Hello,

We fit standing seam roofs and supply tools to other roofing crews. Closing double seams by hand is slow and hard on the back. We want a self-propelled seam closer that turns the hooked-up panels into a finished double standing seam in one pass. We expect to sell 400 a year and can pay about 2,400 euro each, without the drill.

It must run from the cordless drill that every crew already carries: 18 V, 13 mm chuck, round gear case of 55 mm, 550 rpm in first gear, 135 N·m at stall, 2.2 kg with its pack. If something jams, that torque may cost us one cheap part and ten minutes, not a gearbox.

Our usual seam is 25 mm high in 0.6 mm coated steel, and 12.6 mm wide across its open top. Sheets from 0.5 to 0.7 mm should work too, and so should 32 and 38 mm seams without resetting the tool. There are fixing clips inside the seam, and it has to pull itself over them, also on a damp roof. It must not mark the paint, and on 25 mm seams it must not lean over and bend the seam.

One person carries it up a ladder, so 9 kg at most with the drill, and no longer than 380 mm. It should go on and come off anywhere along the seam, without tools and with no more than 150 N of hand force. We want at least 25 m of seam a minute.

The roofer should be able to start and stop it from 0.8 m away, without stooping. If he lets go, it must stop.

It will see rain, grit and knocks. Crews should be able to do the ordinary servicing themselves.

Regards

The designer's answer:

**What the seam asks for**

The lip has to turn in by 90° until it lies on the flange, and then the whole lock turns down by 90° onto the web. I estimate that this takes a pull of 400 N, which a test must confirm. The tool can grip only the seam. One side of the web is free of folds, so the drive runs there and the forming rollers work on the other side.

The load cases are steady forming, a clip in the seam, a damp sheet, and a jam with the drill at full torque.

**Main choices**

| Question | Chosen | Alternative, and why it loses |
|---|---|---|
| Forming stations | five, 344 mm overall | a sixth at 76 mm pitch makes 420 mm; the limit is 380 |
| Driven rollers | four | two, at the same 475 N each, grip with 285 N on a damp sheet; 400 N is needed |
| Closing the tool | toggles with one handle | M8 screws need 14 turns each for 18 mm |
| Drill position | upright, chuck on the input shaft | lying down, it needs a bevel pair |
| Jam protection | shear pin | the drill's own clutch protects only if the roofer sets it |
| Remote control | Bowden cable to the trigger | an electric switch means opening the customer's drill |
| Body and bar | aluminium | steel adds about 1.8 kg and breaks the 9 kg limit |

**Five steps from open seam to double lock**

An entry cone turns the lip in by 28°. The second roller brings it to 60° and the third closes the single lock. The fourth turns the lock down by 45° and the fifth presses it onto the web. The four main rollers have 60 mm rims at 76 mm pitch.

Four top rollers run on the seam's upper edge and carry the tool. All working heights therefore count from the top of the seam, and 32 and 38 mm seams need no setting.

The third roller must yield at clips. It hangs on a sliding stud under disc springs set to 750 N, with 1.5 mm of travel.

**Grip on a damp sheet**

Two tie rods pull bar and body together with 950 N each, so each of the four 50 mm treads presses with 475 N.

- Dry, at friction 0.8: 1,900 × 0.8 = 1,520 N of pull.
- Damp, at an assumed 0.3: 1,900 × 0.3 = 570 N, still above 400 N.

The treads are TPU, which grips and should spare the paint. Disc springs on the tie rods give 1.2 mm and the treads 0.8 mm, so a rod's force changes by 950 / 2.0 = 475 N per mm. Two sheets, each 0.1 mm thicker, add only 95 N. Over a clip I allow 1,400 N a rod.

**From 550 rpm to walking pace**

A roller straight on the chuck would run at 84 m/min. A 12-tooth pinion on a 32-tooth wheel gives 206 rpm. At the flattened tread's radius of 24.2 mm that is 31 m/min.

Rollers geared directly to each other would turn in opposite directions, so an idler sits between each pair. All seven gears of this train have 19 teeth of module 2, on 38 mm centres.

| At the drill | Torque | Working |
|---|---|---|
| Needed | 3.6 N·m | 400 N × 0.0242 m × 12/32, before losses |
| Treads slip, dry | 14 N·m | 1,520 N × 0.0242 m × 12/32 |
| Treads slip over a clip | 20 N·m | 2,800 N × 0.8 × 0.0242 m × 12/32 |
| Pin shears | 25 N·m | 11 kN / 2 × 12 mm × 12/32 |
| Drill stalls | 135 N·m | given |

I estimate that the drill gives 20 N·m for long, so forming leaves a wide margin. At 14 N·m the first idler carries 2 × 28 N·m / 0.019 m = 2.9 kN, against a static rating of 9 kN for its needle cage; a jam brings up to 2 × 66.7 N·m / 0.019 m = 7.0 kN.

The 4 mm spring pin joins the wheel's hub to the first roller shaft. It stands above the cover, so it can be reached once the input boss is lifted.

**Closing by one handle**

The bar slides on three 8 mm guide rods. The rollers press about 24 mm below them, so over a clip each rod sees 2,800 N × 24 mm / 3 = 22 N·m, or 445 MPa. Soft stainless rod would bend. Dowel pins hardened to 58 HRC, about 2,000 MPa strong, bear it and come ready ground.

The handle works two toggles with 24 mm cranks. They stop 10° past centre, where the link meets the pivot pin, so the clamp stays shut. I estimate about 100 N at the grip.

Open, the treads and the 60 mm rims stand 17 mm apart. The fourth roller's upper rim reaches 4 mm further in and leaves 13.2 mm for a 12.6 mm seam.

**Holding the drill and its trigger**

The drill's torque needs a reaction. Two padded jaws grip its gear case and pass up to 25 N·m through a bracket and a post to the body. The post has six holes at 10 mm spacing for drills of other lengths.

A 1 m cable runs to a hand lever. The lever draws 31 mm × sin 21.4° = 11.3 mm of wire. The trigger and its loop take about 7.4 mm, and the rest covers slack. The sheath's ends screw into brass inserts, so a tug on the cable does not pull the wire. There is no wiring.

Four 35 mm acetal wheels run on the pan, two on each side. Without the drive side's pair, only the seam would stop a lean that way. This pair runs 69 mm from the web, on a milled rail that two M8 screws hold to the body. The tool's weight of 85 N acts an estimated 5 mm off the web and 56 mm ahead of the pair's first wheel. The tool would therefore tip over the line from that wheel to the foremost top roller, which passes 51 mm from the web there. So the weight rights the tool with 85 N × 0.046 m = 3.9 N·m. That is enough for a sideways tug of 18 N on the cable, 0.22 m up.

**Materials and processes at 400 a year**

The price rules out dies for castings at this volume, so the metal parts, coil springs apart, come from bar and sheet. It also favours bought parts used directly: double-row ball bearings serve as top rollers and dowel pins as guide rods.

| Pieces | Material | Process | What it asks of the shape |
|---|---|---|---|
| Drive body, gear head, boss, bar, wheel rail | 6061-T6 | milled | gear centres bored in one set-up |
| Gear cover, forks | stainless 304 | laser cut, bent | fork pivots reamed after bending |
| Links, jaws, clamp bracket | stainless 420 | laser cut, hardened | bracket bent while soft |
| Gears, shafts, idler pins | 16MnCr5 | turned, case hardened, ground; teeth hobbed | ground seats for bearings |
| Forming rollers | 42CrMo4 | turned, hardened | bearing seat ground last |
| Drive hubs and treads | 7075-T6, TPU | turned, moulded over | knurl under the tread |
| Remote, saddle and cap | PA12 | powder printed | no mould, so undercuts are free |
| Support wheels | acetal | turned, reamed | plain bore on a sleeve |

**Assembly and service**

Shafts, idlers and pins go into the body from above, then grease and the gear head. Boss and input shaft go in as one unit. Gasket, cover, drive rollers and guide rods follow. The bar is built up with its rollers and handle and slid on, and each tie nut is set 1.6 turns past snug with the clamp shut on a seam. The drive side's rail with its wheels, the post, the drill and the cable come last.

To change the shear pin, the crew takes off the drill and undoes two M5 screws. Fresh grease goes in the same way once a year.

**Check against the brief**

| Target | Verdict |
|---|---|
| One pass, 0.6 mm steel | to be tested |
| 0.5 to 0.7 mm sheet | to be tested; the springs take up the difference |
| 25, 32 and 38 mm seams | met in geometry; above 25 mm the support wheels hang clear of the pan |
| 25 m/min | met at full drill speed: 31 |
| Clips and damp sheet | to be tested: 570 N against an estimated 400 N |
| 9 kg with drill | not shown yet: 8.7 kg, estimated and to be weighed, with 0.17 kg for the drive side's rail and wheels; the stronger shaft bearings and the hubs' steel cores must stay within the 0.3 kg left |
| 380 mm long | met: 344 mm |
| On and off without tools, 150 N | no tools: met where the tool stopped in its own work, but not on a finished lock, which stands three sheets, 1.8 mm, off the web under the second and third rims and would load each tie rod with up to 950 + 1.8 × 475 = 1,805 N, over the 1,400 N allowed, so the rods need softer spring stacks, with the treads at most 450 / 1.8 = 250 N per mm; a fresh seam needs about its first 300 mm folded by hand, turned down only under the last two stations, as all five stations close at once, so there the target is missed. Question to the buyer: may crews start each fresh seam with hand seamers? Force to be tested |
| Jam costs one pin, ten minutes | pin shears at 25 N·m; time to be tested; not met for the shafts' ball bearings, which carry an estimated 1.9 kN at 14 N·m and so roughly 1.9 × 25 / 14 = 3.4 kN in a jam, over their static rating of 2.4 kN. A stone that locks the first roller may bring 25 N·m × 32/12 / 0.025 m = 2.67 kN at its tread, which the overhang raises to 2.67 × 44 / 26 = 4.5 kN at the bearing, before the gears' forces. They need a higher rating but no larger diameter, as the top rollers' screws end right beside them. Double-row ones would fit; their rating is to be checked once the worst jam load is worked out. The same stone presses the hub's keyway with 66.7 N·m / 6 mm / (1.5 × 8 mm) = 930 MPa; 7075-T6 yields at about 500 MPa and the C45 key no higher, so the hubs need hardened steel cores, and the keys must be hardened too |
| Control from 0.8 m, stops on release | reach met: 1 m cable; stop on release not shown: the return springs' force must be checked against the friction of a wet, gritty cable |
| No paint marks | to be tested |
| No leaning on 25 mm seams | held by wheels on both sides, toward the drive side up to a tug of 18 N on the cable; to be tested, and if tugs in use are harder, the rail's wheels must stand further out |
| Rain, grit and knocks | to be tested; ball bearings are sealed, body and cover are aluminium and stainless steel, but the blackened rods, nuts and rollers need oil |
| Servicing by the crew | met for shear pin and grease; worn treads change with their hubs, one M5 screw each, but whether crews can draw the hubs off their tight seats is to be tested |
| 2,400 euro | not costed, which must be done before release; served by bar and sheet stock, bought rollers and rods, printed nylon |

Weak spots:

- The open tool clears the seam by only 0.6 mm at the fourth roller, so it must be set down squarely. Question to the buyer: how wide do open seams get? The bar's stroke must grow to suit.
- Gear flanks see an estimated 1,450 MPa when the treads slip, and 1,750 MPa over a clip. That is bearable for moments, not as a habit: by ISO 6336, case-hardened flanks stand about 1,500 MPa for long and 2,400 MPa briefly. A jam brings up to 2,100 MPa.
- The cable's tower on the drill flexes by an estimated 0.7 mm, which uses up part of the lever's spare travel: 11.3 − 7.4 − 0.7 = 3.2 mm remain for the cable's slack, still to be measured.

Worst of all, a jam can overload the shafts' ball bearings and the hubs' keys and keyways, and then it costs more than one pin.

The model that follows still has these bearings, hubs and keys. I will not release it for manufacture until the worst jam load is worked out and they are put right.

design.py (build123d, millimetres) builds the pieces and their assembly, and ends with product, the parts list, where each made piece names the folder of its shop programs. Its other words: bodies: what moves as one, the first standing still; joins: how the copies of a body hold; joints: a tree, each at 0 in the pose drawn; stops: copies that meet at the end of a range; loops: pins that close a linkage; couples: gears, screws, belts and cables; springs: their two ends; cables: drawn only; order: each copy with the way it comes from, and how far; show: about six seconds of the product at work; bends: pressed aside as the other moves; yearly: how many are made in a year; spec: the ratings, loads, sizes and flows of such a product; drives: what moves each axis; tools: tool points with their payload. Part 1 of 4:

FILE: design.py
"""Drill-driven double standing seam closer with support wheels and cable remote.

x runs across the seam toward the forming bar, y along it toward the rear, z up from the roof.
The seam's web stands at x = 0. The open seam enters at the drill end.
"""
from functools import cache
from math import acos, asin, atan2, cos, degrees, hypot, pi, radians, sin, tan

from build123d import *


# Shop standards
PITCHES = {3: 0.5, 4: 0.7, 5: 0.8, 6: 1.0, 8: 1.25}
TAP_DRILL = {3: 2.5, 4: 3.3, 5: 4.2, 6: 5.0, 8: 6.8}
CLEAR = {3: 3.4, 4: 4.5, 5: 5.5, 6: 6.6, 8: 9.0}
SINK = {4: 9.0, 5: 11.2, 6: 13.44}  # countersinks for ISO 10642 heads
POINT = 118  # drill point
LEAD = 0.5  # lead-in chamfer
EDGE, CORNER_R = 0.3, 1  # edges that a hand meets are broken, upright corners rounded
PRESS = 0.03  # a pressed shaft is this much over its hole
PLAY = 0.05  # a running shaft is this much under its hole
SEAT = 0.01  # a bearing's ring sits this tight on its shaft (k5) or in its housing (N7)
SLIP = 0.02  # a located shaft is this much under its hole

# Bearings: bore, outside, width
B6001, B6000, B3000, B3001 = (12, 28, 8), (10, 26, 8), (10, 26, 12), (12, 28, 12)  # ISO 15, sealed; the 6001 with C3 clearance
HK1210, HK0908, NEEDLE_CAGE, NEEDLE_PLAY = (12, 16, 10), (9, 13, 8), (18, 22, 8), 0.04  # drawn cups to ISO 3245, cage to ISO 3030
CUP_END, CUP_GAP = 1.6, 0.1  # the closed cup BK 1210 is 8.4 deep inside; a risen shaft stays so far short of its end
THRUST_WASHER, IDLER_SHIM, FLOAT_BUSH = (12, 26, 1), (18, 25, 0.5), (12, 14, 25)  # AS 1226, DIN 988, ISO 3547

# Roof and seam
SHEET, SEAM_H, SEAM_FLANGE, SEAM_LIP = 0.6, 25, 11.4, 8.5
ROOF_X, ROOF_Y = (-202, 215), (-202, 398)
TRAVEL = (-90, 140)

# Layout
LENGTH, PITCH = 300, 76
MID = LENGTH / 2
TREAD_D, FORM_D, TREAD_SQUASH = 50, 60, 0.8  # each tread flattens on the web under its 475 N
DRIVE_X, FORM_X = TREAD_SQUASH - SHEET - TREAD_D / 2, SHEET + FORM_D / 2
STATIONS = [MID + (k - 1.5) * PITCH for k in range(4)]
IDLERS = [MID + k * PITCH / 2 for k in (-2, 0, 2)]
TIES = [MID - PITCH, MID + PITCH]
GUIDES = [MID + k * 142 for k in (-1, 0, 1)]
UNDER = 27  # undersides of body and bar above the roof
ROD_H = 10  # guide and tie rods above the undersides
ROD_Z = UNDER + ROD_H
TOP_ROLLER_H = SEAM_H + B3000[1] / 2 - UNDER
TOP_ROLLERS = [STATIONS[0], STATIONS[1], STATIONS[3]]  # roller 4 reaches over the seam itself

# Drive body: origin on the drive axis, at the cover's front, on the underside
BODY_W, BODY_H, BODY_END = 44, 26.5, 1.5
BODY_TOP, BODY_FACE, BODY_BACK = UNDER + BODY_H, DRIVE_X + BODY_W / 2, DRIVE_X - BODY_W / 2
BODY_LIP, BODY_LIP_D = 1.5, 25  # the ball bearing's shoulder
GUIDE_D, GUIDE_L, GUIDE_DEPTH = 8, 80, 22  # hardened ISO 8734 pins: the rollers, 24 below, bend them with 450 MPa
GUIDE_PIN, GUIDE_HOLE = GUIDE_D + SEAT, GUIDE_D - SEAT  # m6 in a reamed hole, 0.006 to 0.025 tight: the body's end walls bear 180 MPa at most
TIE_HOLE = 8.5
POST_THREAD = 16
COVER_SCREWS = [y + s * 13 for y in TIES for s in (-1, 1)]
SIDE_THREAD = 8
DOWEL_D, DOWEL_L = 4, 10  # ISO 2338
DOWEL_SLOT = (5, DOWEL_D + SLIP)  # long, wide: the first dowel of a pair locates, the second only clocks, in a slot
HEAD_BOLTS = [(s * x, y) for x, y in ((6, GUIDES[0]), (17, IDLERS[0] + PITCH / 4)) for s in (-1, 1)]
LID_BOLTS = [(s * x, y) for x, y in ((17, IDLERS[1] - PITCH / 4), (17, IDLERS[2] - PITCH / 4), (6, GUIDES[2])) for s in (-1, 1)]
HEAD_DOWELS = [(-s * 15, MID + s * 143) for s in (-1, 1)]
HEAD_THREAD = 8.1

# The treads slip at about 14 N m on the input, 20 N m over a clip; at 25 N m the reduction gear's pin shears.
# At 14 N m the flanks bear 1450 MPa in the first stage and 1360 MPa in the train. The most loaded bearings then carry, of their static
# ratings: idler cage 2.9 of 9 kN, needle cups 2.7 of 6.2 and 1.0 of 3.8 kN, ball bearings 1.9 of 2.4 kN.
TRAIN_M, TRAIN_TEETH, GEAR_W = 2, 19, 8.5
INPUT_M, PINION_TEETH, REDUCER_TEETH, SHIFT, REDUCER_W = 1.25, 12, 32, 0.5, 16
GEAR_R, PINION_R, ROOM_R = 20.6, 9.2, 21  # the tips are turned down: the pinion's keep a land of 0.4 modules
BACKLASH = 0.12
INPUT_Y = STATIONS[0] + INPUT_M * (PINION_TEETH + REDUCER_TEETH) / 2
SHAFT_D, COLLAR_D = B6001[0], 16
JOURNAL_D = HK1210[0] - SEAT  # h6, hardened and ground for the needles
KEY_W, KEY_DEPTH, KEYWAY_TO, HUB_KEY_L = 4, 2.5, 7.8, 12  # DIN 6885 A
CLIP_12, CLIP_8 = (12, 11.5, 1.0, 1.1), (8, 7.6, 0.8, 0.9)  # DIN 471: shaft, groove, thickness, groove width
CLIP_26 = (26, 27.2, 1.2, 1.3)  # DIN 472: bore, groove, thickness, groove width
END_FLOAT = 0.3  # a shaft can rise so far before its thrust washer meets the gear head
GEAR_TOP = BODY_TOP - END_FLOAT - THRUST_WASHER[2]
GEAR_Z = GEAR_TOP - GEAR_W
ROOM_FLOOR = GEAR_Z - IDLER_SHIM[2]
IDLER_PIN_D, IDLER_HEAD_D, IDLER_HEAD, IDLER_FLOAT, IDLER_MARK = NEEDLE_CAGE[0] - SLIP, 25, 1, 0.2, (3, 6)  # the needles' play comes off the pin; its head lies under the gear head
IDLER_HOLE, IDLER_PIN_Z = IDLER_PIN_D - PRESS - SEAT, UNDER + BODY_LIP
SHEAR_PIN, SHEAR_PIN_Z = (4, 20, 0.8), 83  # ISO 8752: 11 kN in double shear

# Drive rollers
ROLLER_Z, TREAD_H, TREAD_R = 5, 19, 3
HUB_D, HUB_BOSS_D, HUB_RECESS_D, HUB_RECESS = 36, 18.5, 27, 4.5
HUB_H = UNDER - ROLLER_Z
HUB_WASHER_D, WASHER_T = 19, 4
SHAFT_Z = ROLLER_Z + HUB_RECESS + 0.3  # the washer clamps the hub, not the shaft's end
COLLAR = UNDER + BODY_LIP + B6001[2] - SHAFT_Z
SHAFT_GEAR = (GEAR_Z - SHAFT_Z, GEAR_TOP - SHAFT_Z)
SHAFT_L = BODY_TOP + HK1210[2] - CUP_END - CUP_GAP - END_FLOAT - SHAFT_Z
SHAFT_THREAD = 13.5
HUB_KEY_AT = 19.5 - SHAFT_Z

# Gear head: the lid of the gears' room; it carries the shafts' upper bearings and, in its tall end, the input
HEAD_H, HEAD_END, HEAD_FLOOR, LID_T, RIB_W, RIB_BLEND = 25, 98, HK0908[2], 5, 24, 7
HEAD_TOP = BODY_TOP + HEAD_H
PINION_ROOM_R, HEAD_BOSS_D, GREASE_HOLE = 10, 22, (8, 52)
HEAD_BOLT_SEAT, HEAD_BOLT_ROOM = 18, 7.5
GASKET_T, GASKET_GAP, GASKET_HUG = 1.5, 1, 0.2  # foam, squeezed by the cover
REDUCER_Z, REDUCER_HUB_D, REDUCER_L = BODY_TOP + HEAD_FLOOR + 0.5, 20, 24.5
REDUCER_RECESS = (HEAD_BOSS_D + 2, HK1210[2] - HEAD_FLOOR)
MAIN_SHAFT_L = REDUCER_Z + REDUCER_L - SHAFT_Z

# Input boss and shaft: they lift out together, and the shear pin then stands clear of the cover
BOSS_R, BOSS_H, BOSS_REAR, BOSS_LIP_D, BOSS_LIP_EDGE = 19, 11.5, 73, 25, 1
BOSS_SEAT, BOSS_RELIEF = B6001[2] + 0.1, (REDUCER_HUB_D + 2, 8.5)
BOSS_SCREWS = [(s * 6.5, 83.5) for s in (-1, 1)]
BOSS_DOWELS, BOSS_DOWEL_DEPTH = [(s * 14, 76) for s in (-1, 1)], DOWEL_L / 2 + 0.5
BOSS_SCREW_SEAT, BOSS_SCREW_ROOM, BOSS_THREAD = 6.5, 9.5, 11
INPUT_Z = BODY_TOP + END_FLOAT
INPUT_PINION = (REDUCER_Z - INPUT_Z, HEAD_TOP - INPUT_Z)
INPUT_GROOVE = INPUT_PINION[1] + B6001[2]
INPUT_HEX_AF, INPUT_TIP_D, INPUT_CENTRE = 10, 8, 3.5  # 10 mm hexagon for a 13 mm chuck
INPUT_HEX, INPUT_L = (90 - INPUT_Z, 117 - INPUT_Z), 123 - INPUT_Z

# Cover and the plates on it
COVER_T, COVER_SIDE_EDGE, COVER_END_EDGE, COVER_GAP, COVER_SLIT = 1.21, 2, 8, 0.5, 0.2
COVER_EDGE = 0.2  # the brush breaks the free rims so far; the corner seams are only deburred, and stay narrow
COVER_PLAY = 0.4  # the cover lies on the post's side and stands off on the bar's
COVER_HALF, COVER_TOP = (BODY_W + COVER_PLAY) / 2 + COVER_T, BODY_H + HEAD_H + GASKET_GAP + COVER_T
NOTCH_HALF, NOTCH_H, NOTCH_SLANT = 18, 8, 6
GUIDE_SLOT, ROLLER_SLOT, TIE_SLOT = 13, 15.5, 18
BLOCK_Y, BLOCK_H, BLOCK_T, BLOCK_LEVEL, BLOCK_CORNER = (7, 61), 17, 6, 40, 1.5
BLOCK_SCREWS = [(13, BLOCK_LEVEL), (55, BLOCK_LEVEL)]
PLATE_Y, PLATE_LEVELS, PLATE_T, PLATE_LOBE = (5, 57), (0, 48), 7, 10  # its screws end short of the reduction gear
PLATE_SCREWS = [(12, 38), (52, 38), (52, 7)]
PLATE_EDGE = 0.8
UPPER_THREAD = 8

# Post and drill clamp
POST_W, POST_T, POST_HOLE, POST_SPACER_D, POST_SPACER_T = 19, 9, 8.2, 20, 2
POST_HOLES = [101 + 10 * k for k in range(6)]
POST_L = POST_HOLES[-1] + 2  # centres of its round ends
PLATE_X, BLOCK_X = BODY_BACK - COVER_T, BODY_FACE + COVER_PLAY + COVER_T
POST_X = PLATE_X - PLATE_T - POST_SPACER_T  # its inner face
BRACKET_T, BRACKET_W, BRACKET_L, BRACKET_RISE, BRACKET_CORNER, BRACKET_BEND = 2.66, 22, 46, 11, 6, 4  # spring tempered: the drill twists it with 520 MPa when the pin shears
NECK_D = 55  # the drill's gear case
JAW_T, JAW_GAP, JAW_W, JAW_LOBE, JAW_HOLE, DIP = 2.28, 7.94, 9, 7.5, 4.2, 1
JAW_PIVOT, JAW_BARREL, JAW_HEEL = (9.5, -55.5), (22, -36), (3, -34)  # from the drill's axis
JAW_ARC, DIP_START, CLAMP_TURN = (-62, 38), -40, -7
JAW_R = NECK_D / 2 + DIP + JAW_W / 2 - 0.2  # the jaws' rubber is squeezed
JAW_Z = ROD_Z + POST_HOLES[-1] + BRACKET_RISE + BRACKET_T
BARREL_D, BARREL_PIN, BARREL_PROUD, CLAMP_SLEEVE = 10, 8, 1, (7.5, 6)

# Forming bar: origin on the rollers' line, at the cover's front, on the underside
BAR_IN, BAR_OUT, BAR_H = 19 - FORM_X, 47 - FORM_X, 19
BAR_NOSE, NOSE_FLAT, NOSE_SLANT, NOSE_R = -36, 19, 22, 6
BAR_EDGE, BAR_FORK_EDGE = 0.6, 1.7
BAR_TOP, BAR_FACE = UNDER + BAR_H, FORM_X + BAR_OUT
ENTRY_Y, NOSE_ROLLER_Y = -20, -28
FIXED_AXLES = [ENTRY_Y, STATIONS[0], STATIONS[2], STATIONS[3]]
FLOAT_Y = STATIONS[1]
BUSH_D, BUSH_BORE = 11, 8.1
BAR_POCKET = (24, 15, 2.5, 2.5)  # long, high, deep, corner: the trunnions enter it as the clamp opens
AXLE_D, AXLE_HEAD_D, AXLE_SPIGOT, AXLE_THREAD, AXLE_SPACER_D = B3000[0], 15, 2, 14.5, 14.5
BEARING_TOP = 21  # of the forming rollers' bearings
AXLE_HEAD, ENTRY_AXLE_HEAD = 4, 3
TOP_AXLE_D, TOP_AXLE_BORE, TOP_AXLE_FLANGE = 14, 6.1, 2.5
TOP_WASHER = (6.4, 17, 3)  # DIN 7349: with it the screw ends short of the shaft's bearing
NOSE_AXLE_FLANGE = FORM_X + BAR_IN - (B3000[2] - SHEET)
BAR_THREAD = 10.5

# Forming rollers: outlines (radius, height above the roof), from the rim upward
FORM_R, FORM_LIP_D, FORM_RECESS_D, FORM_RECESS = FORM_D / 2, 22, 52, 4
ENTRY_Z, TURN_DOWN_CONE = 13, (19, 2.5)
HOLLOW_R, HOLLOW_TOPS = (17, 24), {2: 16, 3: 19, 5: 20.5}  # the ring groove between hub and rim
FORM_OUTLINES = {
    1: [(23.3, ENTRY_Z), (23.8, ENTRY_Z + 0.8), (18.3, 24.1)],  # turns the lip in by 28 degrees
    2: [(FORM_R - 1, ROLLER_Z), (FORM_R, ROLLER_Z + 1), (FORM_R, 16.6), (16, 24.7)],  # to 60 degrees
    3: [(FORM_R - 1, ROLLER_Z), (FORM_R, ROLLER_Z + 1), (FORM_R, 22.1), (FORM_R - 1, 23.1)],  # closes the single lock
    4: [(FORM_R - 1, ROLLER_Z), (FORM_R, ROLLER_Z + 1), (FORM_R, 11.5 - EDGE), (FORM_R - EDGE, 11.5), (19, 11.5), (19, 15.2), (28.8, SEAM_H),
        (34 - EDGE, SEAM_H), (34, SEAM_H + EDGE), (34, 26), (33.5, 26.5)],  # turns it down by 45 degrees
    5: [(FORM_R - 1, ROLLER_Z), (FORM_R, ROLLER_Z + 1), (FORM_R, 8), (28.5, 9), (28.5, 23.5), (27.5, 24.5)],  # presses a lock up to 16 deep; the rim stays off the web from 0.5 sheet on
}

# Disc spring stacks (DIN 2093): outside, bore, thickness, discs, fitted length, free length
# With the clamp shut on the seam, each pressure nut is turned 1.6 turns past snug: 1.2 goes into its stack and 0.8 into the treads.
# Each tie rod then pulls with 950 N, 1400 N over a roof clip. The floating roller's stack presses with 750 N; with friction it yields at 960 N.
TIE_STACK, FLOAT_STACK = (25, 12.2, 1.5, 8, 15.2, 16.4), (20, 10.2, 1.1, 10, 14, 15.5)
SLEEVE_D, SLEEVE_L, STACK_TRAVEL = 17, 8.2, 1.5
TIE_NUT = (16, 4.5, 12, 8, 7, 2.5)  # head, head height, spigot, thread, hexagon socket, how far the spigot enters its sleeve
FLOAT_NUT = (14, 5, 10, 6, 5, 1)
NUT_SOCKET, NUT_THREAD, NUT_ENGAGED = 4, 11, 9
ROD_OUT = SLEEVE_L - TIE_NUT[5] + NUT_ENGAGED  # of the tie rod, beyond the body
FLOAT_FLANGE_D, FLOAT_TOP, FLOAT_SEAT_D, FLOAT_Z = 18, BAR_TOP + 7, 16, 24  # the sleeve goes through the bar and guides the stud
STUD_Z = BEARING_TOP - B3001[2] + 0.1
STUD_D, STUD_COLLAR_D, STUD_THREAD_L = FLOAT_BUSH[0] - SLIP, 15, 10.5  # bent with 145 MPa, 250 MPa at full float
STUD_STEPS = [z - STUD_Z for z in (BEARING_TOP, FLOAT_Z, FLOAT_Z + FLOAT_BUSH[2] - 0.2, FLOAT_TOP - FLOAT_NUT[5] + NUT_ENGAGED)]
TIE_COLLAR_D, TIE_COLLAR_L, COLLAR_SCREW = 14, 5, (3, 3)
TIE_COLLAR_X = BODY_FACE + TIE_STACK[5] - TIE_STACK[4]  # it meets the body as the stack relaxes
TIE_D, TIE_THREAD = 8, (16, 16)
PELLET_D, PELLET_OVER, PELLET_L, PELLET_AT = 3, 0.1, 7.4, NUT_ENGAGED / 2  # nylon across the rod's thread keeps the nut set
OPEN_SPRING = (11.5, 1.2, 10, 47)  # outside, wire, coils, free length
OPEN_SPRING_L = FORM_X + BAR_IN - BODY_FACE

# Toggles and handle: the handle's own plane has the pivot as origin and the arm along +Y
PLATE_SHEET, SIDE_PLAY, PIN_D = 2.66, 0.15, 8
PIVOT = (86, 38)
LEAN, CRANK, ARM_L, ARM_W, ARM_T = 13.5, 24, 110, 18, 8
CHEEK_TOP, CHEEK_SCREWS, EYE_R, CHEEK_BLEND = 41, [(-3.5, 34), (3.5, 19)], 8, 10
CHEEK_HOLE, SLEEVE_NUT = 5, (12, 11.5)  # sleeve nuts (length, M4 thread) dowel both cheeks to the arm
TRUNNION_X, TRUNNION_D, SET_SCREW = 69.5, 14, (4, 5)
LINK_BELLY, LINK_HORN, LINK_EYE_R = 14, (9, 12), 6.5
LINK_NOTCH_PLAY = 0.5  # on each side of the pivot pin, which meets only the notch's floor
CHEEK_Y = ARM_T / 2
LINK_Y = CHEEK_Y + PLATE_SHEET + SIDE_PLAY
FORK_Y = LINK_Y + PLATE_SHEET + SIDE_PLAY
CRANK_PIN = (CRANK * cos(radians(LEAN)), CRANK * sin(radians(LEAN)))
TRUNNION_AT = (TRUNNION_X - PIVOT[0], ROD_Z - PIVOT[1])
LINK_L = hypot(CRANK_PIN[0] - TRUNNION_AT[0], CRANK_PIN[1] - TRUNNION_AT[1])
STROKE = TRUNNION_X - TRUNNION_D / 2 - BAR_FACE + BAR_POCKET[2]  # open, the trunnions meet the bar and the rollers stand 17 apart
OPEN_AT = (TRUNNION_AT[0] - STROKE, TRUNNION_AT[1])
SWING = LEAN - degrees(atan2(OPEN_AT[1], OPEN_AT[0]) + acos((CRANK**2 + hypot(*OPEN_AT) ** 2 - LINK_L**2) / (2 * CRANK * hypot(*OPEN_AT))))
FORK_H, FORK_END, FORK_TAB, FORK_TAB_L, FORK_TAB_CORNER = 18, 28.5, (17.5, 28.5), 22, 3
FORK_TOP_SCREW, FORK_SIDE_SCREW = (-15, 23), (23, 35)  # from the bar's outer face and the tie rod; the second is y and z
PIN_END = 1.2
GRIP_D, GRIP_L, GRIP_RIBS, GRIP_RIB_PITCH, GRIP_COVE, GRIP_COVE_DEPTH, GRIP_THREAD = 17, 2 * PITCH - ARM_T, 38, 3.6, 2, 0.8, 14
TIE_START = BODY_BACK - ROD_OUT
TIE_L = TRUNNION_X + TRUNNION_D / 2 - 0.5 - TIE_START

# Support wheels: bracket origin on the bar's outer face, at the roof
WHEEL_D, WHEEL_L, WHEEL_RECESS_D, WHEEL_RECESS, WHEEL_BORE, WHEEL_EDGE = 35, 20, 18, 2.5, 8, 1
WHEELS = [MID - 119, MID + 119]
WHEEL_Z = SHEET + WHEEL_D / 2
LEG_X, LEG_FOOT, CARRIER_W, CARRIER_LIP, CARRIER_UNDER = (15, 21), 11, 16, 3, 29.5
CARRIER_TOPS, CARRIER_FLAT, CARRIER_NOSE = (50, 60), (14, 25), (26, 37.5)
CARRIER_SEAT, CARRIER_SCREW_H, CARRIER_ROOM = 11, 14, 11
CARRIER_EDGE = 0.6
WHEEL_SLEEVE_FLANGE, WHEEL_SLEEVE_D = 1, 12
WHEEL_SLEEVE_L = WHEEL_SLEEVE_FLANGE + WHEEL_L - WHEEL_RECESS + 0.3
PEG_X, PEG_D, PEG_L, PEG_FLANGE_D, PEG_FLANGE, PEG_THREAD = 17, 10, 29, 20, (3, 7), 13
RAIL_T, RAIL_PAD, RAIL_END, RAIL_LEVELS = 6, (14, 4), 8, (-17, 18)  # on the drive side; its pads keep it 2 clear of the treads
RAIL_NOTCH = (18, -5)  # half width and floor: it leaves room for a tie rod's stack and the cover's screws
RAIL_WHEELS = STATIONS[2:]
RAIL_X = PLATE_X - RAIL_PAD[1] - RAIL_T  # its outer face

# Drill: origin at the chuck's nose, the pack toward +Y
DRILL_Z, DRILL_L = 99, 175
CHUCK_D, CHUCK_L, CASE_TOP, CAP_Z = 43, 51, 117, 165
HANDLE_W, HANDLE_DEEP, HANDLE_Z, SWELL_Y = 32, 38, 132, 78
FOOT_Y, PACK_Y = (140, 160), 208
TRIGGER_Y, TRIGGER_TRAVEL = (42, 66), 7

# Remote: origin on the grip's axis, at the head's top; the lever lies toward +X
REMOTE_L, REMOTE_D, REMOTE_BORE, REMOTE_FLANGE_D, REMOTE_FLANGE_T = 152, 28, 20, 46, 5
REMOTE_T, REMOTE_BACK, REMOTE_FRONT, REMOTE_FLOOR, REMOTE_CHIN, REMOTE_NECK = 20, -16, 25, -27, -29, -46
REMOTE_FLUTE, REMOTE_BORES = (6, 2.2), ((REMOTE_BORE, 44), (14, 100))  # radius and depth
REMOTE_RIBS = [-54 - 8.5 * k for k in range(11)]
NOSE_W, NOSE_H, WIRE_X, WIRE_HOLE = 13, 10, 21, 2.4
LEVER_PIVOT, LEVER_T, LEVER_HALF, LEVER_NUT_DEPTH, PADDLE_X, PADDLE_W = (-10, -9), 8, 4, 4, 31, 14
LEVER_W, LEVER_SHOULDER, LEVER_PLAY = 12, 0, 0.3  # the arm is narrow only at its pivot, beside the nut
LEVER_BROW = 2  # it bridges the nipple's hole, and rests on the slot's ceiling
LEVER_CEILING = LEVER_PIVOT[1] + LEVER_HALF + LEVER_BROW
# Down on its slot's floor the lever has drawn 11.3 of wire; the trigger takes 7.4, and the rest is for the cable's lost motion.
LEVER_REACH = (REMOTE_FRONT - LEVER_PIVOT[0], LEVER_PIVOT[1] - REMOTE_FLOOR)
LEVER_SWING = degrees(atan2(LEVER_REACH[1], LEVER_REACH[0]) - asin(LEVER_HALF / hypot(*LEVER_REACH)))
LEVER_SPRING, LEVER_SPRING_X, SPRING_SEAT = (6, 0.6, 9, 22), 8, 1.5  # outside, wire, coils, free length
LEVER_SPRING_L = LEVER_PIVOT[1] - LEVER_HALF - REMOTE_FLOOR + SPRING_SEAT
SHEATH_D, WIRE_D, NIPPLE = 5, 1.5, (4, 7.5)  # the barrel nipple is captive, so the lever pushes the wire back too
WIRE_SLIT = (11, WIRE_D + 0.4)  # long, wide
GUARD_D, GUARD_L, GUARD_SOCKET, GUARD_PLAY = 7.5, 52, 5, 0.2
FERRULE_L, GUARD_INSERT = 5, (6, 6)  # an M6 ferrule, crimped on the sheath, screws into a brass insert: a tug never reaches the wire
SADDLE_Y, SADDLE_W, SADDLE_T, SADDLE_TILT = 53, 12, 2.5, 18
SADDLE_HEEL = 6  # the tower's web reaches so far under the handle, and leans on it beside the trigger
# Two screws, finger tight at 50 N each, draw saddle and cap onto the handle's rubber; the band then holds a tug of about 100 N
SADDLE_SIDE = [(47, 160), (61, 160), (61, 148), (77, 121), (77, 100), (67, 100), (67, 120), (47, 126)]  # (y, z): the band slants to pass behind the trigger
SPLIT_TILT, SPLIT_GAP, LUG_W, LUG_H, LUG_REACH, LUG_Y = 30, 3, 10, 6, 25, (72, 60)
TOWER, TOWER_AT, TOWER_HOLES, TOWER_SCREW, WIRE_INSERT = (13, 20, 24), (23, 124), (3, -4), -16, (5, 5)
SHEAVE_D, SHEAVE_ROOT, SHEAVE_W, SHEAVE_GROOVE, SHEAVE_BORE, SHEAVE_EAR = 12.5, 10, 4, 2, 3.1, 4  # turns the wire toward the trigger
SHEAVE_R = (SHEAVE_ROOT + WIRE_D) / 2
SHEAVE_AT = (-SHEAVE_R, TOWER_HOLES[0], -19)

UP, DOWN, LEFT, RIGHT, FRONT, REAR = (0, 0, 1), (0, 0, -1), (-1, 0, 0), (1, 0, 0), (0, -1, 0), (0, 1, 0)
ON_BASE = (Align.CENTER, Align.CENTER, Align.MIN)
FROM_TOP = (Align.CENTER, Align.CENTER, Align.MAX)


# Features that many pieces share

def at(x, y, z, way=UP, turn=0):
    """A place whose +Z points along way."""
    return Plane((x, y, z), x_dir=(0, 1, 0) if way[0] else (1, 0, 0), z_dir=way).location * Rot(0, 0, turn)


def polar(r, angle):
    return r * cos(radians(angle)), r * sin(radians(angle))


def turned(point, angle):
    return polar(hypot(*point), degrees(atan2(point[1], point[0])) + angle)


def face_of(points, plane=Plane.XY):
    with BuildSketch(plane) as sketch:
        with BuildLine():
            Polyline(*points, close=True)
        make_face()
    return sketch.sketch


def spun(outline):
    """A turned piece from its half section, (radius, z)."""
    with BuildPart() as piece:
        revolve(face_of(outline, Plane.XZ), Axis.Z)
    return piece.part


def housed(bearing):
    return bearing[1] - SEAT


def cupped(bearing):
    """A drawn cup's seat in light metal, R6."""
    return bearing[1] - PRESS


def point_of(d):
    return d / 2 / tan(radians(POINT / 2))


def drill_depth(size, thread):
    return thread + 1.6 * PITCHES[size]


def cut(outline, places):
    """Takes a round cutter's half section, mouth at z = 0, out of the piece at each place."""
    with Locations(*places):
        add(spun(outline), mode=Mode.SUBTRACT)


def bore(d, depth, places, lead=0):
    cut([(0, 0), *([(d / 2 + lead, 0), (d / 2, -lead)] if lead else [(d / 2, 0)]), (d / 2, -depth), (0, -depth)], places)


def dowel_hole(d, depth, places):
    cut([(0, 0), (d / 2 + 0.3, 0), (d / 2, -0.3), (d / 2, -depth), (d / 2 - 0.1, -depth), (d / 2 - 0.1, -depth - 0.6), (0, -depth - 0.6 - point_of(d - 0.2))], places)


def dowel_slot(dowels, grow=0):
    """Round the second dowel, and pointing at the first."""
    (x0, y0), (x1, y1) = dowels
    with BuildSketch() as slot:
        with Locations((x1, y1)):
            SlotOverall(DOWEL_SLOT[0] + 2 * grow, DOWEL_SLOT[1] + 2 * grow, rotation=degrees(atan2(y1 - y0, x1 - x0)))
    return slot.sketch


def slotted(dowels, depth):
    """Cuts the second dowel's slot into the underside, with its lead-in."""
    extrude(dowel_slot(dowels), depth, dir=UP, mode=Mode.SUBTRACT)
    extrude(dowel_slot(dowels, EDGE), EDGE, dir=UP, taper=45, mode=Mode.SUBTRACT)


def tapped(size, thread, places):
    core, deep = TAP_DRILL[size], drill_depth(size, thread)
    cut([(0, 0), (size / 2, 0), (size / 2, -thread), (core / 2, -thread), (core / 2, -deep), (0, -deep - point_of(core))], places)


def countersunk(size, depth, places):
    cut([(0, 0), (SINK[size] / 2, 0), (CLEAR[size] / 2, (CLEAR[size] - SINK[size]) / 2), (CLEAR[size] / 2, -depth), (0, -depth)], places)


def hexagon_socket(af, depth, top):
    with BuildSketch(Plane.XY.offset(top)) as socket:
        RegularPolygon(af / 2, 6, major_radius=False)
    extrude(socket.sketch, -depth, mode=Mode.SUBTRACT)


def groove(d, width, z):
    add(spun([(d / 2, z), (d, z), (d, z + width), (d / 2, z + width)]), mode=Mode.SUBTRACT)


def keyway(height):
    with Locations((KEYWAY_TO / 2, 0, 0)):
        Box(KEYWAY_TO, KEY_W, height, align=ON_BASE, mode=Mode.SUBTRACT)


def key_seat(z, length):
    with BuildSketch(Plane.YZ.offset(SHAFT_D / 2 - KEY_DEPTH)) as slot:
        with Locations((0, z)):
            SlotOverall(length, KEY_W, rotation=90)
    extrude(slot.sketch, KEY_W, mode=Mode.SUBTRACT)


def ring(d, bore_d, length, edge=0.3):
    """Half section of a plain ring with broken edges."""
    r, b = d / 2, bore_d / 2
    return [(b + edge, 0), (r - edge, 0), (r, edge), (r, length - edge), (r - edge, length), (b + edge, length), (b, length - edge), (b, edge)]


def tip_radius(module, teeth, shift=0):
    return module * (teeth / 2 + 1 + shift)


def toothed(module, teeth, shift=0):
    """Involute spur teeth, 20 degrees, the first one on +X."""
    pitch, angle = module * teeth / 2, radians(20)
    base, tip, root = pitch * cos(angle), tip_radius(module, teeth, shift), pitch + module * (shift - 1.25)
    involute = lambda r: tan(a := acos(min(base / r, 1))) - a
    half = lambda r: degrees((module * (pi / 2 + 2 * shift * tan(angle)) - BACKLASH) / (2 * pitch) + involute(pitch) - involute(r))
    start = max(base, root)
    radii = [start + (tip - start) * k / 4 for k in range(5)]
    with BuildSketch() as sketch:
        with BuildLine():
            for k in range(teeth):
                middle = 360 * k / teeth
                for side in (-1, 1):
                    Spline([polar(r, middle + side * half(r)) for r in radii])
                    if root < start:
                        Line(polar(root, middle + side * half(start)), polar(start, middle + side * half(start)))
                ThreePointArc(polar(tip, middle - half(tip)), polar(tip, middle), polar(tip, middle + half(tip)))
                ThreePointArc(polar(root, middle + half(start)), polar(root, middle + 180 / teeth), polar(root, middle + 360 / teeth - half(start)))
        make_face()
    return sketch.sketch


def hob(module, teeth, shift, start, end):
    """Cuts the tooth gaps between two heights."""
    with BuildSketch(Plane.XY.offset(start)) as gaps:
        Circle(tip_radius(module, teeth, shift) + 1)
        add(toothed(module, teeth, shift), mode=Mode.SUBTRACT)
    extrude(gaps.sketch, end - start, mode=Mode.SUBTRACT)


def tangent_band(a, ra, b, rb):
    """The corners of the band that joins two circles along their outer tangents."""
    way, spread = degrees(atan2(b[1] - a[1], b[0] - a[0])), degrees(acos((ra - rb) / hypot(b[0] - a[0], b[1] - a[1])))
    return [(c[0] + polar(r, way + s * spread)[0], c[1] + polar(r, way + s * spread)[1]) for c, r, s in ((a, ra, -1), (b, rb, -1), (b, rb, 1), (a, ra, 1))]


def near(vertices, *points):
    return [vertices.sort_by_distance((*p, 0))[0] for p in points]


def bent_section(t, points, radius=None):
    """A strip of thickness t along an outer line of right-angled bends that turn left; the inside radius is t unless given."""
    line = [Vector(*p) for p in points]
    ways = [(b - a).normalized() for a, b in zip(line, line[1:])]
    inward = [Vector(-w.Y, w.X) * t for w in ways]
    inner = [p + (inward[k - 1] if k else Vector()) + (inward[k] if k < len(ways) else Vector()) for k, p in enumerate(line)]
    with BuildSketch() as sketch:
        add(face_of(line + inner[::-1]))
        fillet(near(sketch.vertices(), *[(p.X, p.Y) for p in inner[1:-1]]), radius or t)
        fillet(near(sketch.vertices(), *points[1:-1]), (radius or t) + t)
    return sketch.sketch


# Drive half

def gear_room():
    with BuildSketch() as room:
        with Locations(*[(0, y) for y in STATIONS + IDLERS]):
            Circle(ROOM_R)
        fillet(room.vertices().filter_by(lambda v: abs(v.X) < ROOM_R / 2), 2)
    return room.sketch


def body_outline():
    with BuildSketch() as outline:
        with Locations((0, MID)):
            RectangleRounded(BODY_W, LENGTH - 2 * BODY_END, CORNER_R)
    return outline.sketch


def make_drive_body():
    half = BODY_W / 2
    left = lambda spots: [at(-half, y, z, LEFT) for y, z in spots]
    right = lambda spots: [at(half, y, z, RIGHT) for y, z in spots]
    top = lambda spots: [at(x, y, BODY_H) for x, y in spots]
    floor = lambda spots: [at(0, y, ROOM_FLOOR - UNDER) for y in spots]
    with BuildPart() as body:
        extrude(body_outline(), BODY_H)
        chamfer(body.edges().group_by(Axis.Z)[0], EDGE)
        extrude(gear_room().moved(Pos(0, 0, ROOM_FLOOR - UNDER)), BODY_H, dir=UP, mode=Mode.SUBTRACT)
        bore(housed(B6001), ROOM_FLOOR - UNDER - BODY_LIP, floor(STATIONS), LEAD)
        bore(BODY_LIP_D, BODY_H, [at(0, y, 0, DOWN) for y in STATIONS], EDGE)
        bore(IDLER_HOLE, ROOM_FLOOR - IDLER_PIN_Z, floor(IDLERS), LEAD)
        tapped(4, HEAD_THREAD, top(HEAD_BOLTS + LID_BOLTS))
        dowel_hole(DOWEL_D, DOWEL_L / 2, top(HEAD_DOWELS))
        bore(TIE_HOLE, BODY_W, right((y, ROD_H) for y in TIES))
        bore(TAP_DRILL[8], BODY_W, left((y, ROD_H) for y in GUIDES))
        bore(GUIDE_HOLE, GUIDE_DEPTH, right((y, ROD_H) for y in GUIDES), LEAD)
        bore(8, POST_THREAD, left((y, ROD_H) for y in GUIDES))  # M8: the front one holds the post, the other two the wheel rail
        bore(6, half, right((y, TOP_ROLLER_H) for y in TOP_ROLLERS))  # M6
        tapped(4, SIDE_THREAD, left([*((y, ROD_H) for y in COVER_SCREWS), PLATE_SCREWS[2]]) + right((y, ROD_H) for y in COVER_SCREWS))
    return body.part


SHAFT_SEAT_R = (SHAFT_D + SEAT) / 2


def shaft_outline(length):
    """From below: the seat of hub and ball bearing, the collar, the gear, the needles' journal."""
    r, c, j, (low, high) = SHAFT_SEAT_R, COLLAR_D / 2, JOURNAL_D / 2, SHAFT_GEAR
    return [(0, 0), (r - LEAD, 0), (r, LEAD), (r, COLLAR), (c, COLLAR), (c, low), (GEAR_R, low), (GEAR_R, high), (j, high), (j, length - LEAD), (j - LEAD, length), (0, length)]


def roller_shaft(length):
    with BuildPart() as shaft:
        add(spun(shaft_outline(length)))
        hob(TRAIN_M, TRAIN_TEETH, 0, *SHAFT_GEAR)
        tapped(5, SHAFT_THREAD, [at(0, 0, 0, DOWN)])
        key_seat(HUB_KEY_AT, HUB_KEY_L)
    return shaft.part


def make_drive_shaft():
    return roller_shaft(SHAFT_L)


def make_main_shaft():
    with BuildPart() as shaft:
        add(roller_shaft(MAIN_SHAFT_L))
        bore(SHEAR_PIN[0], SHAFT_D, [at(SHAFT_D / 2, 0, SHEAR_PIN_Z - SHAFT_Z, RIGHT)])
    return shaft.part


SHAFT_RING = ring(COLLAR_D, SHAFT_D + 0.1, BODY_LIP, 0.2)


def make_shaft_ring():
    return spun(SHAFT_RING)


IDLER_BORE_R = NEEDLE_CAGE[1] / 2
IDLER_BLANK = [(IDLER_BORE_R + 0.3, 0), (GEAR_R, 0), (GEAR_R, GEAR_W), (IDLER_BORE_R + 0.3, GEAR_W), (IDLER_BORE_R, GEAR_W - 0.3), (IDLER_BORE_R, 0.3)]
REDUCER_BLANK = [(REDUCER_RECESS[0] / 2, 0), (GEAR_R, 0), (GEAR_R, REDUCER_W), (REDUCER_HUB_D / 2, REDUCER_W), (REDUCER_HUB_D / 2, REDUCER_L - LEAD), (REDUCER_HUB_D / 2 - LEAD, REDUCER_L),
                 (SHAFT_D / 2 + LEAD, REDUCER_L), (SHAFT_D / 2, REDUCER_L - LEAD), (SHAFT_D / 2, REDUCER_RECESS[1] + LEAD), (SHAFT_D / 2 + LEAD, REDUCER_RECESS[1]), (REDUCER_RECESS[0] / 2, REDUCER_RECESS[1])]


def make_idler_gear():
    with BuildPart() as gear:
        add(spun(IDLER_BLANK))
        hob(TRAIN_M, TRAIN_TEETH, 0, 0, GEAR_W)
    return gear.part


def make_reduction_gear():
    with BuildPart() as gear:
        add(spun(REDUCER_BLANK))
        hob(INPUT_M, REDUCER_TEETH, -SHIFT, 0, REDUCER_W)
        bore(SHEAR_PIN[0], REDUCER_HUB_D, [at(REDUCER_HUB_D / 2, 0, SHEAR_PIN_Z - REDUCER_Z, RIGHT)])
    return gear.part


IDLER_PIN_L = GEAR_TOP + IDLER_FLOAT - IDLER_PIN_Z
IDLER_PIN = [(0, 0), (IDLER_PIN_D / 2 - LEAD, 0), (IDLER_PIN_D / 2, 1), (IDLER_PIN_D / 2, IDLER_PIN_L), (IDLER_HEAD_D / 2, IDLER_PIN_L), (IDLER_HEAD_D / 2, IDLER_PIN_L + IDLER_HEAD), (0, IDLER_PIN_L + IDLER_HEAD)]


def make_idler_pin():
    """A tie rod passes through its foot, or the middle guide rod ends in it; the hole in its head clocks it in the press."""
    with BuildPart() as pin:
        add(spun(IDLER_PIN))
        bore(CLEAR[8], IDLER_PIN_D, [at(IDLER_PIN_D / 2, 0, ROD_Z - IDLER_PIN_Z, RIGHT)])
        cut([(0, 0), (IDLER_MARK[0] / 2, 0), (IDLER_MARK[0] / 2, -2), (0, -2 - point_of(IDLER_MARK[0]))], [at(IDLER_MARK[1], 0, IDLER_PIN_L + IDLER_HEAD)])
    return pin.part


INPUT_HEX_R, FOOT_SEAT_R = (SHAFT_D - 0.3) / 2, (HK0908[0] - SEAT) / 2
INPUT_SHAFT = [(0, 0), (FOOT_SEAT_R - LEAD, 0), (FOOT_SEAT_R, LEAD), (FOOT_SEAT_R, INPUT_PINION[0]), (PINION_R, INPUT_PINION[0]), (PINION_R, INPUT_PINION[1] - LEAD), (COLLAR_D / 2, INPUT_PINION[1]),
               (SHAFT_SEAT_R, INPUT_PINION[1]), (SHAFT_SEAT_R, INPUT_HEX[0] - 1), (INPUT_HEX_R, INPUT_HEX[0] - LEAD), (INPUT_HEX_R, INPUT_HEX[1] - 1), (INPUT_TIP_D / 2, INPUT_HEX[1]),
               (INPUT_TIP_D / 2, INPUT_L - 1), (INPUT_TIP_D / 2 - 1, INPUT_L), (0, INPUT_L)]


def make_input_shaft():
    with BuildPart() as shaft:
        add(spun(INPUT_SHAFT))
        hob(INPUT_M, PINION_TEETH, SHIFT, *INPUT_PINION)
        groove(CLIP_12[1], CLIP_12[3], INPUT_GROOVE)
        cut([(0, 0), (INPUT_CENTRE / 2, 0), (0, -INPUT_CENTRE / 2 / tan(radians(30)))], [at(0, 0, INPUT_L)])
        with BuildSketch(Plane.XY.offset(INPUT_HEX[0])):
            Circle(SHAFT_D)
            RegularPolygon(INPUT_HEX_AF / 2, 6, major_radius=False, mode=Mode.SUBTRACT)
        extrude(amount=INPUT_L, mode=Mode.SUBTRACT)
    return shaft.part


def head_room():
    """The room over the head's floor in which pinion and reduction gear turn."""
    with BuildSketch() as room:
        with Locations((0, STATIONS[0])):
            Circle(ROOM_R)
        with Locations((0, INPUT_Y)):
            Circle(PINION_ROOM_R)
    return room.sketch


def head_outline(grow=0):
    """Of the tall end."""
    with BuildSketch() as outline:
        with Locations((0, (BODY_END + HEAD_END) / 2)):
            Rectangle(BODY_W + 2 * grow, HEAD_END - BODY_END + 2 * grow)
    return outline.sketch


def head_rib():
    """The tall end, with the rib that holds the rear shafts' bearings."""
    with BuildSketch() as rib:
        add(head_outline())
        with Locations((0, MID)):
            SlotCenterToCenter(STATIONS[3] - STATIONS[0], RIB_W, rotation=90)
        fillet(near(rib.vertices(), (-RIB_W / 2, HEAD_END), (RIB_W / 2, HEAD_END)), RIB_BLEND)
    return rib.sketch


HEAD_SIDE_SCREWS = [[(y, z - BODY_H) for y, z in spots] for spots in (PLATE_SCREWS[:2], BLOCK_SCREWS)]


def make_gear_head():
    top = lambda spots: [at(x, y, HEAD_H) for x, y in spots]
    with BuildPart() as head:
        with Locations((0, MID, 0)):
            Box(BODY_W, LENGTH - 2 * BODY_END, LID_T, align=ON_BASE)
        extrude(head_rib(), HK1210[2], dir=UP)
        extrude(head_outline(), HEAD_H)
        extrude(head_room().moved(Pos(0, 0, HEAD_FLOOR)), HEAD_H, dir=UP, mode=Mode.SUBTRACT)
        with Locations((0, STATIONS[0], 0)):
            Cylinder(HEAD_BOSS_D / 2, HK1210[2], align=ON_BASE)
        bore(cupped(HK1210), HK1210[2], [at(0, y, HK1210[2]) for y in STATIONS], 0.3)
        bore(cupped(HK0908), HEAD_FLOOR, [at(0, INPUT_Y, HEAD_FLOOR)], 0.3)
        bore(CLEAR[4], HEAD_H, top([*HEAD_BOLTS, *LID_BOLTS, GREASE_HOLE]))
        bore(HEAD_BOLT_ROOM, HEAD_H - HEAD_BOLT_SEAT, top(HEAD_BOLTS))
        tapped(5, BOSS_THREAD, top(BOSS_SCREWS))
        dowel_hole(DOWEL_D, DOWEL_L / 2, top(BOSS_DOWELS))
        bore(DOWEL_D, HEAD_H, [at(*HEAD_DOWELS[0], 0, DOWN)], EDGE)
        slotted(HEAD_DOWELS, LID_T)
        for spots, side, way in zip(HEAD_SIDE_SCREWS, (-1, 1), (LEFT, RIGHT)):
            tapped(4, UPPER_THREAD, [at(side * BODY_W / 2, y, z, way) for y, z in spots])
    return head.part


def boss_outline(grow=0):
    with BuildSketch() as outline:
        with Locations((0, (STATIONS[0] + BOSS_REAR) / 2)):
            SlotCenterToCenter(BOSS_REAR - STATIONS[0], 2 * (BOSS_R + grow), rotation=90)
    return outline.sketch


def gasket_outline():
    with BuildSketch() as outline:
        add(head_outline(-GASKET_HUG))
        fillet(outline.vertices(), 2)
        add(boss_outline(-GASKET_HUG), mode=Mode.SUBTRACT)
    return outline.sketch


def make_head_gasket():  # hugs the boss and closes the gears' room under the cover
    with BuildPart() as gasket:
        extrude(gasket_outline(), GASKET_T, dir=UP)
    return gasket.part


def make_input_boss():
    below = lambda spots: [at(x, y, 0, DOWN) for x, y in spots]
    with BuildPart() as boss:
        extrude(boss_outline(), BOSS_H)
        chamfer(boss.edges().group_by(Axis.Z)[-1], BAR_EDGE)
        bore(housed(B6001), BOSS_SEAT, below([(0, INPUT_Y)]), LEAD)
        bore(BOSS_LIP_D, BOSS_H, [at(0, INPUT_Y, BOSS_H)], BOSS_LIP_EDGE)
        bore(*BOSS_RELIEF, below([(0, STATIONS[0])]))
        bore(CLEAR[5], BOSS_H, below(BOSS_SCREWS))
        bore(BOSS_SCREW_ROOM, BOSS_H - BOSS_SCREW_SEAT, [at(x, y, BOSS_H) for x, y in BOSS_SCREWS])
        dowel_hole(DOWEL_D, BOSS_DOWEL_DEPTH, below(BOSS_DOWELS[:1]))
        slotted(BOSS_DOWELS, BOSS_DOWEL_DEPTH)
    return boss.part


def cover_openings(side):
    """What is cut from a long wall of the cover, in (y, z); side -1 is the post's, 1 the bar's."""
    with BuildSketch() as openings:
        with Locations(*[(y, ROD_H) for y in COVER_SCREWS], *(PLATE_SCREWS if side < 0 else BLOCK_SCREWS)):
            Circle(CLEAR[4] / 2)
        with Locations(*[(y, 0) for y in TIES]):  # open below: the cover lifts off with the tie rods and their stacks set
            SlotCenterToCenter(2 * ROD_H, TIE_SLOT, rotation=90)
        if side < 0:
            with Locations(*[(y, ROD_H) for y in GUIDES]):
                Circle(CLEAR[8] / 2)
            for y in STATIONS[1:]:
                add(face_of([(y - NOTCH_HALF, 0), (y + NOTCH_HALF, 0), (y + NOTCH_HALF, COVER_SIDE_EDGE), (y + NOTCH_HALF - NOTCH_SLANT, NOTCH_H),
                             (y - NOTCH_HALF + NOTCH_SLANT, NOTCH_H), (y - NOTCH_HALF, COVER_SIDE_EDGE)]))
        else:
            for spots, level, width in ((GUIDES, ROD_H, GUIDE_SLOT), (TOP_ROLLERS, TOP_ROLLER_H, ROLLER_SLOT)):
                with Locations(*[(y, 0) for y in spots]):
                    SlotCenterToCenter(2 * level, width, rotation=90)
    return openings.sketch


def cover_hole():
    return boss_outline(COVER_GAP).moved(Pos(-COVER_PLAY / 2, 0, 0))


def make_gear_cover():
    bend, flat = 2 * COVER_T, COVER_HALF - 2 * COVER_T
    walls = bent_section(COVER_T, [(COVER_HALF, COVER_SIDE_EDGE), (COVER_HALF, COVER_TOP), (-COVER_HALF, COVER_TOP), (-COVER_HALF, COVER_SIDE_EDGE)])
    ends = bent_section(COVER_T, [(LENGTH, COVER_END_EDGE), (LENGTH, COVER_TOP), (0, COVER_TOP), (0, COVER_END_EDGE)])
    below_bends = COVER_TOP - bend - COVER_T
    with BuildPart() as cover:
        extrude(Plane.XZ.offset(-bend) * walls, LENGTH - 2 * bend, dir=REAR)
        extrude(Plane.YZ.offset(-flat) * ends, 2 * flat, dir=RIGHT)
        with Locations(*[(s * (COVER_HALF - COVER_T / 2), MID, COVER_SIDE_EDGE) for s in (-1, 1)]):  # the walls lap the ends
            Box(COVER_T, LENGTH, below_bends - COVER_SIDE_EDGE, align=ON_BASE)
        with Locations(*[(0, y, COVER_END_EDGE) for y in (COVER_T / 2, LENGTH - COVER_T / 2)]):
            Box(2 * (COVER_HALF - COVER_T - COVER_SLIT), COVER_T, below_bends - COVER_END_EDGE, align=ON_BASE)
        extrude(cover_hole(), COVER_TOP, mode=Mode.SUBTRACT)
        for side in (-1, 1):
            extrude(Plane.YZ * cover_openings(side), BODY_W, dir=(side, 0, 0), mode=Mode.SUBTRACT)
        outside = lambda axis: [face for k in (0, -1) for face in cover.faces().filter_by(axis).group_by(axis)[k]]
        side_rims = [edge for wall in outside(Axis.X) for edge in wall.outer_wire().edges() if edge.center().Z < below_bends - COVER_EDGE]
        end_rims = [edge for wall in outside(Axis.Y) for edge in wall.edges().filter_by_position(Axis.Z, COVER_END_EDGE - COVER_EDGE, COVER_END_EDGE + COVER_EDGE)]
        chamfer([*side_rims, *end_rims, *cover.faces().sort_by(Axis.Z)[-1].inner_wires()[0].edges()], COVER_EDGE)
    return cover.part


def block_outline():
    with BuildSketch() as outline:
        with Locations((sum(BLOCK_Y) / 2, BLOCK_LEVEL)):
            Rectangle(BLOCK_Y[1] - BLOCK_Y[0], BLOCK_H)
        chamfer(outline.vertices(), BLOCK_CORNER)
    return outline.sketch


def make_side_block():
    with BuildPart() as block:
        extrude(block_outline(), BLOCK_T)
        chamfer(block.edges().group_by(Axis.Z)[-1], PLATE_EDGE)
        countersunk(4, BLOCK_T, [at(y, z, BLOCK_T) for y, z in BLOCK_SCREWS])
    return block.part


def plate_outline():
    with BuildSketch() as outline:
        with Locations((sum(PLATE_Y) / 2, sum(PLATE_LEVELS) / 2)):
            Rectangle(PLATE_Y[1] - PLATE_Y[0], PLATE_LEVELS[1] - PLATE_LEVELS[0])
        chamfer(outline.vertices().group_by(Axis.Y)[-1] + near(outline.vertices(), (PLATE_Y[1], 0)), BLOCK_CORNER)
        with Locations((PLATE_Y[0], 0)):
            Rectangle(2 * (GUIDES[0] - PLATE_Y[0]), 2 * ROD_H, mode=Mode.SUBTRACT)
        with Locations((GUIDES[0], ROD_H)):
            Circle(PLATE_LOBE)
        fillet(near(outline.vertices(), (PLATE_Y[0], ROD_H + PLATE_LOBE)), 5)
    return outline.sketch

def make_post_plate():
    """Drawn from the cover's side: its outer face is z = 0."""
    with BuildPart() as plate:
        extrude(plate_outline(), PLATE_T)
        chamfer(plate.edges().group_by(Axis.Z)[0], PLATE_EDGE / 2)
        countersunk(4, PLATE_T, [at(y, z, 0, DOWN) for y, z in PLATE_SCREWS])
        bore(POST_HOLE, PLATE_T, [at(GUIDES[0], ROD_H, PLATE_T)])
    return plate.part


POST_SPACER = ring(POST_SPACER_D, POST_HOLE, POST_SPACER_T)


def make_post_spacer():
    return spun(POST_SPACER)


def stadium(length, width):
    with BuildSketch() as outline:
        with Locations((0, length / 2)):
            SlotCenterToCenter(length, width, rotation=90)
    return outline.sketch


def make_post():
    with BuildPart() as post:
        extrude(stadium(POST_L, POST_W), POST_T)
        chamfer(post.edges().filter_by(Plane.XY), BAR_EDGE)
        bore(POST_HOLE, POST_T, [at(0, y, z, side) for y in [0, *POST_HOLES] for z, side in ((POST_T, UP), (0, DOWN))], EDGE)
    return post.part


CLAMP_PIVOTS = [turned((s * JAW_PIVOT[0], JAW_PIVOT[1]), CLAMP_TURN) for s in (-1, 1)]
BRACKET_HOLES = [(DRIVE_X + x - POST_X, INPUT_Y + y - GUIDES[0]) for x, y in CLAMP_PIVOTS]


def make_clamp_bracket():
    """Origin: the bolt's hole, on the face that lies on the post."""
    top = BRACKET_RISE + BRACKET_T
    with BuildPart() as bracket:
        extrude(Plane.XZ * bent_section(BRACKET_T, [(BRACKET_L, top), (0, top), (0, -BRACKET_W / 2)], BRACKET_BEND), BRACKET_W / 2, both=True)
        ends = bracket.edges().filter_by(Axis.Z).group_by(Axis.X)[-1] + bracket.edges().filter_by(Axis.X).group_by(Axis.Z)[0]
        fillet(ends, BRACKET_CORNER)
        bore(POST_HOLE, BRACKET_T, [at(0, 0, 0, LEFT)])
        bore(JAW_HOLE, BRACKET_T, [at(x, y, top) for x, y in BRACKET_HOLES])
    return bracket.part


def jaw_arm(start, grow=0):
    with BuildSketch() as arm:
        with BuildLine(mode=Mode.PRIVATE):
            path = CenterArc((0, 0), JAW_R, start, JAW_ARC[1] - start)
        SlotArc(path, JAW_W + 2 * grow)
    return arm.sketch


def jaw_outline():
    with BuildSketch() as outline:
        with Locations(JAW_PIVOT, JAW_BARREL):
            Circle(JAW_LOBE)
        add(face_of(tangent_band(JAW_PIVOT, JAW_LOBE, JAW_BARREL, JAW_LOBE)))
        add(face_of([(JAW_PIVOT[0] - JAW_LOBE, JAW_PIVOT[1]), JAW_PIVOT, JAW_BARREL, polar(JAW_R, JAW_ARC[0]), JAW_HEEL]))
        add(jaw_arm(JAW_ARC[0]))
    return outline.sketch


def make_jaw():
    """Origin: the drill's axis."""
    with BuildPart() as jaw:
        extrude(jaw_outline(), JAW_T)
        bore(JAW_HOLE, JAW_T, [at(*JAW_PIVOT, JAW_T)])
        bore(BARREL_PIN, JAW_T, [at(*JAW_BARREL, JAW_T)])
    return jaw.part


def jaw_sleeve_body():
    with BuildPart() as body:
        extrude(jaw_arm(JAW_ARC[0], DIP).moved(Pos(0, 0, -DIP)), JAW_T + 2 * DIP)
        fillet(body.edges().filter_by(Plane.XY), 1.4 * DIP)
        split(bisect_by=Plane((0, 0, 0), z_dir=(*polar(1, DIP_START + 90), 0)))
    return body.part


def make_jaw_sleeve():
    with BuildPart() as sleeve:
        add(jaw_sleeve_body())
        extrude(jaw_arm(JAW_ARC[0]), JAW_T, mode=Mode.SUBTRACT)
    return sleeve.part


def jaw_spacer_outline():
    with BuildSketch() as outline:
        SlotCenterToCenter(2 * JAW_PIVOT[0], 2 * JAW_LOBE)
    return outline.sketch


def make_jaw_spacer():
    with BuildPart() as spacer:
        extrude(jaw_spacer_outline(), JAW_GAP)
        bore(CLEAR[4], JAW_GAP, [at(s * JAW_PIVOT[0], 0, JAW_GAP) for s in (-1, 1)])
    return spacer.part


def trunnion_outline(d, pin_d, half, pin_half):
    upper = [(d / 2, half - 0.3), (d / 2 - 0.3, half), (pin_d / 2, half), (pin_d / 2, pin_half - 0.4), (pin_d / 2 - 0.4, pin_half), (0, pin_half)]
    return [(r, -z) for r, z in upper[::-1]] + upper


BARREL = trunnion_outline(BARREL_D, BARREL_PIN - 0.2, JAW_GAP / 2 - PLAY, JAW_GAP / 2 + JAW_T + BARREL_PROUD)


def cross_drilled(outline, d):
    with BuildPart() as pin:
        add(spun(outline))
        bore(d, 40, [at(20, 0, 0, RIGHT)])
    return pin.part


def make_barrel_nut():
    return cross_drilled(BARREL, 5)  # M5


def make_barrel_eye():
    return cross_drilled(BARREL, CLEAR[5])


CLAMP_TUBE = ring(CLAMP_SLEEVE[0], CLEAR[5], CLAMP_SLEEVE[1], 0.2)


def make_clamp_sleeve():
    return spun(CLAMP_TUBE)


DRIVE_HUB = [(HUB_RECESS_D / 2 + 1, 0), (HUB_D / 2, 0), (HUB_D / 2, TREAD_H), (HUB_BOSS_D / 2, TREAD_H), (HUB_BOSS_D / 2, HUB_H - LEAD), (HUB_BOSS_D / 2 - LEAD, HUB_H),
             (SHAFT_D / 2 + LEAD, HUB_H), (SHAFT_D / 2, HUB_H - LEAD), (SHAFT_D / 2, HUB_RECESS), (HUB_RECESS_D / 2, HUB_RECESS), (HUB_RECESS_D / 2, 1)]


def make_drive_hub():  # knurled under the tread
    with BuildPart() as hub:
        add(spun(DRIVE_HUB))
        keyway(HUB_H)
    return hub.part


def make_drive_tread():
    with BuildPart() as tread:
        Cylinder(TREAD_D / 2, TREAD_H, align=ON_BASE)
        fillet(tread.edges().group_by(Axis.Z)[0], TREAD_R)
        Cylinder(HUB_D / 2, TREAD_H, align=ON_BASE, mode=Mode.SUBTRACT)
    return tread.part


def sunk_washer(d, size):
    """Half section of a washer for a countersunk screw; the head lies flush at z = 0."""
    return [(SINK[size] / 2, 0), (d / 2 - 0.2, 0), (d / 2, 0.2), (d / 2, WASHER_T), (CLEAR[size] / 2, WASHER_T), (CLEAR[size] / 2, (SINK[size] - CLEAR[size]) / 2)]


HUB_WASHER, STUD_WASHER = sunk_washer(HUB_WASHER_D, 5), sunk_washer(AXLE_HEAD_D, 6)


def make_hub_washer():
    return spun(HUB_WASHER)


def make_stud_washer():
    return spun(STUD_WASHER)


def flanged_sleeve(flange_d, flange, d, length, bore_d):
    return [(bore_d / 2, 0), (flange_d / 2 - 0.3, 0), (flange_d / 2, 0.3), (flange_d / 2, flange), (d / 2, flange), (d / 2, length - LEAD), (d / 2 - LEAD, length), (bore_d / 2, length)]


TOP_AXLE, NOSE_AXLE = (flanged_sleeve(TOP_AXLE_D, flange, AXLE_D - SLIP, flange + B3000[2] - 0.1, TOP_AXLE_BORE) for flange in (TOP_AXLE_FLANGE, NOSE_AXLE_FLANGE))


def make_top_axle():
    return spun(TOP_AXLE)


def make_nose_axle():
    return spun(NOSE_AXLE)
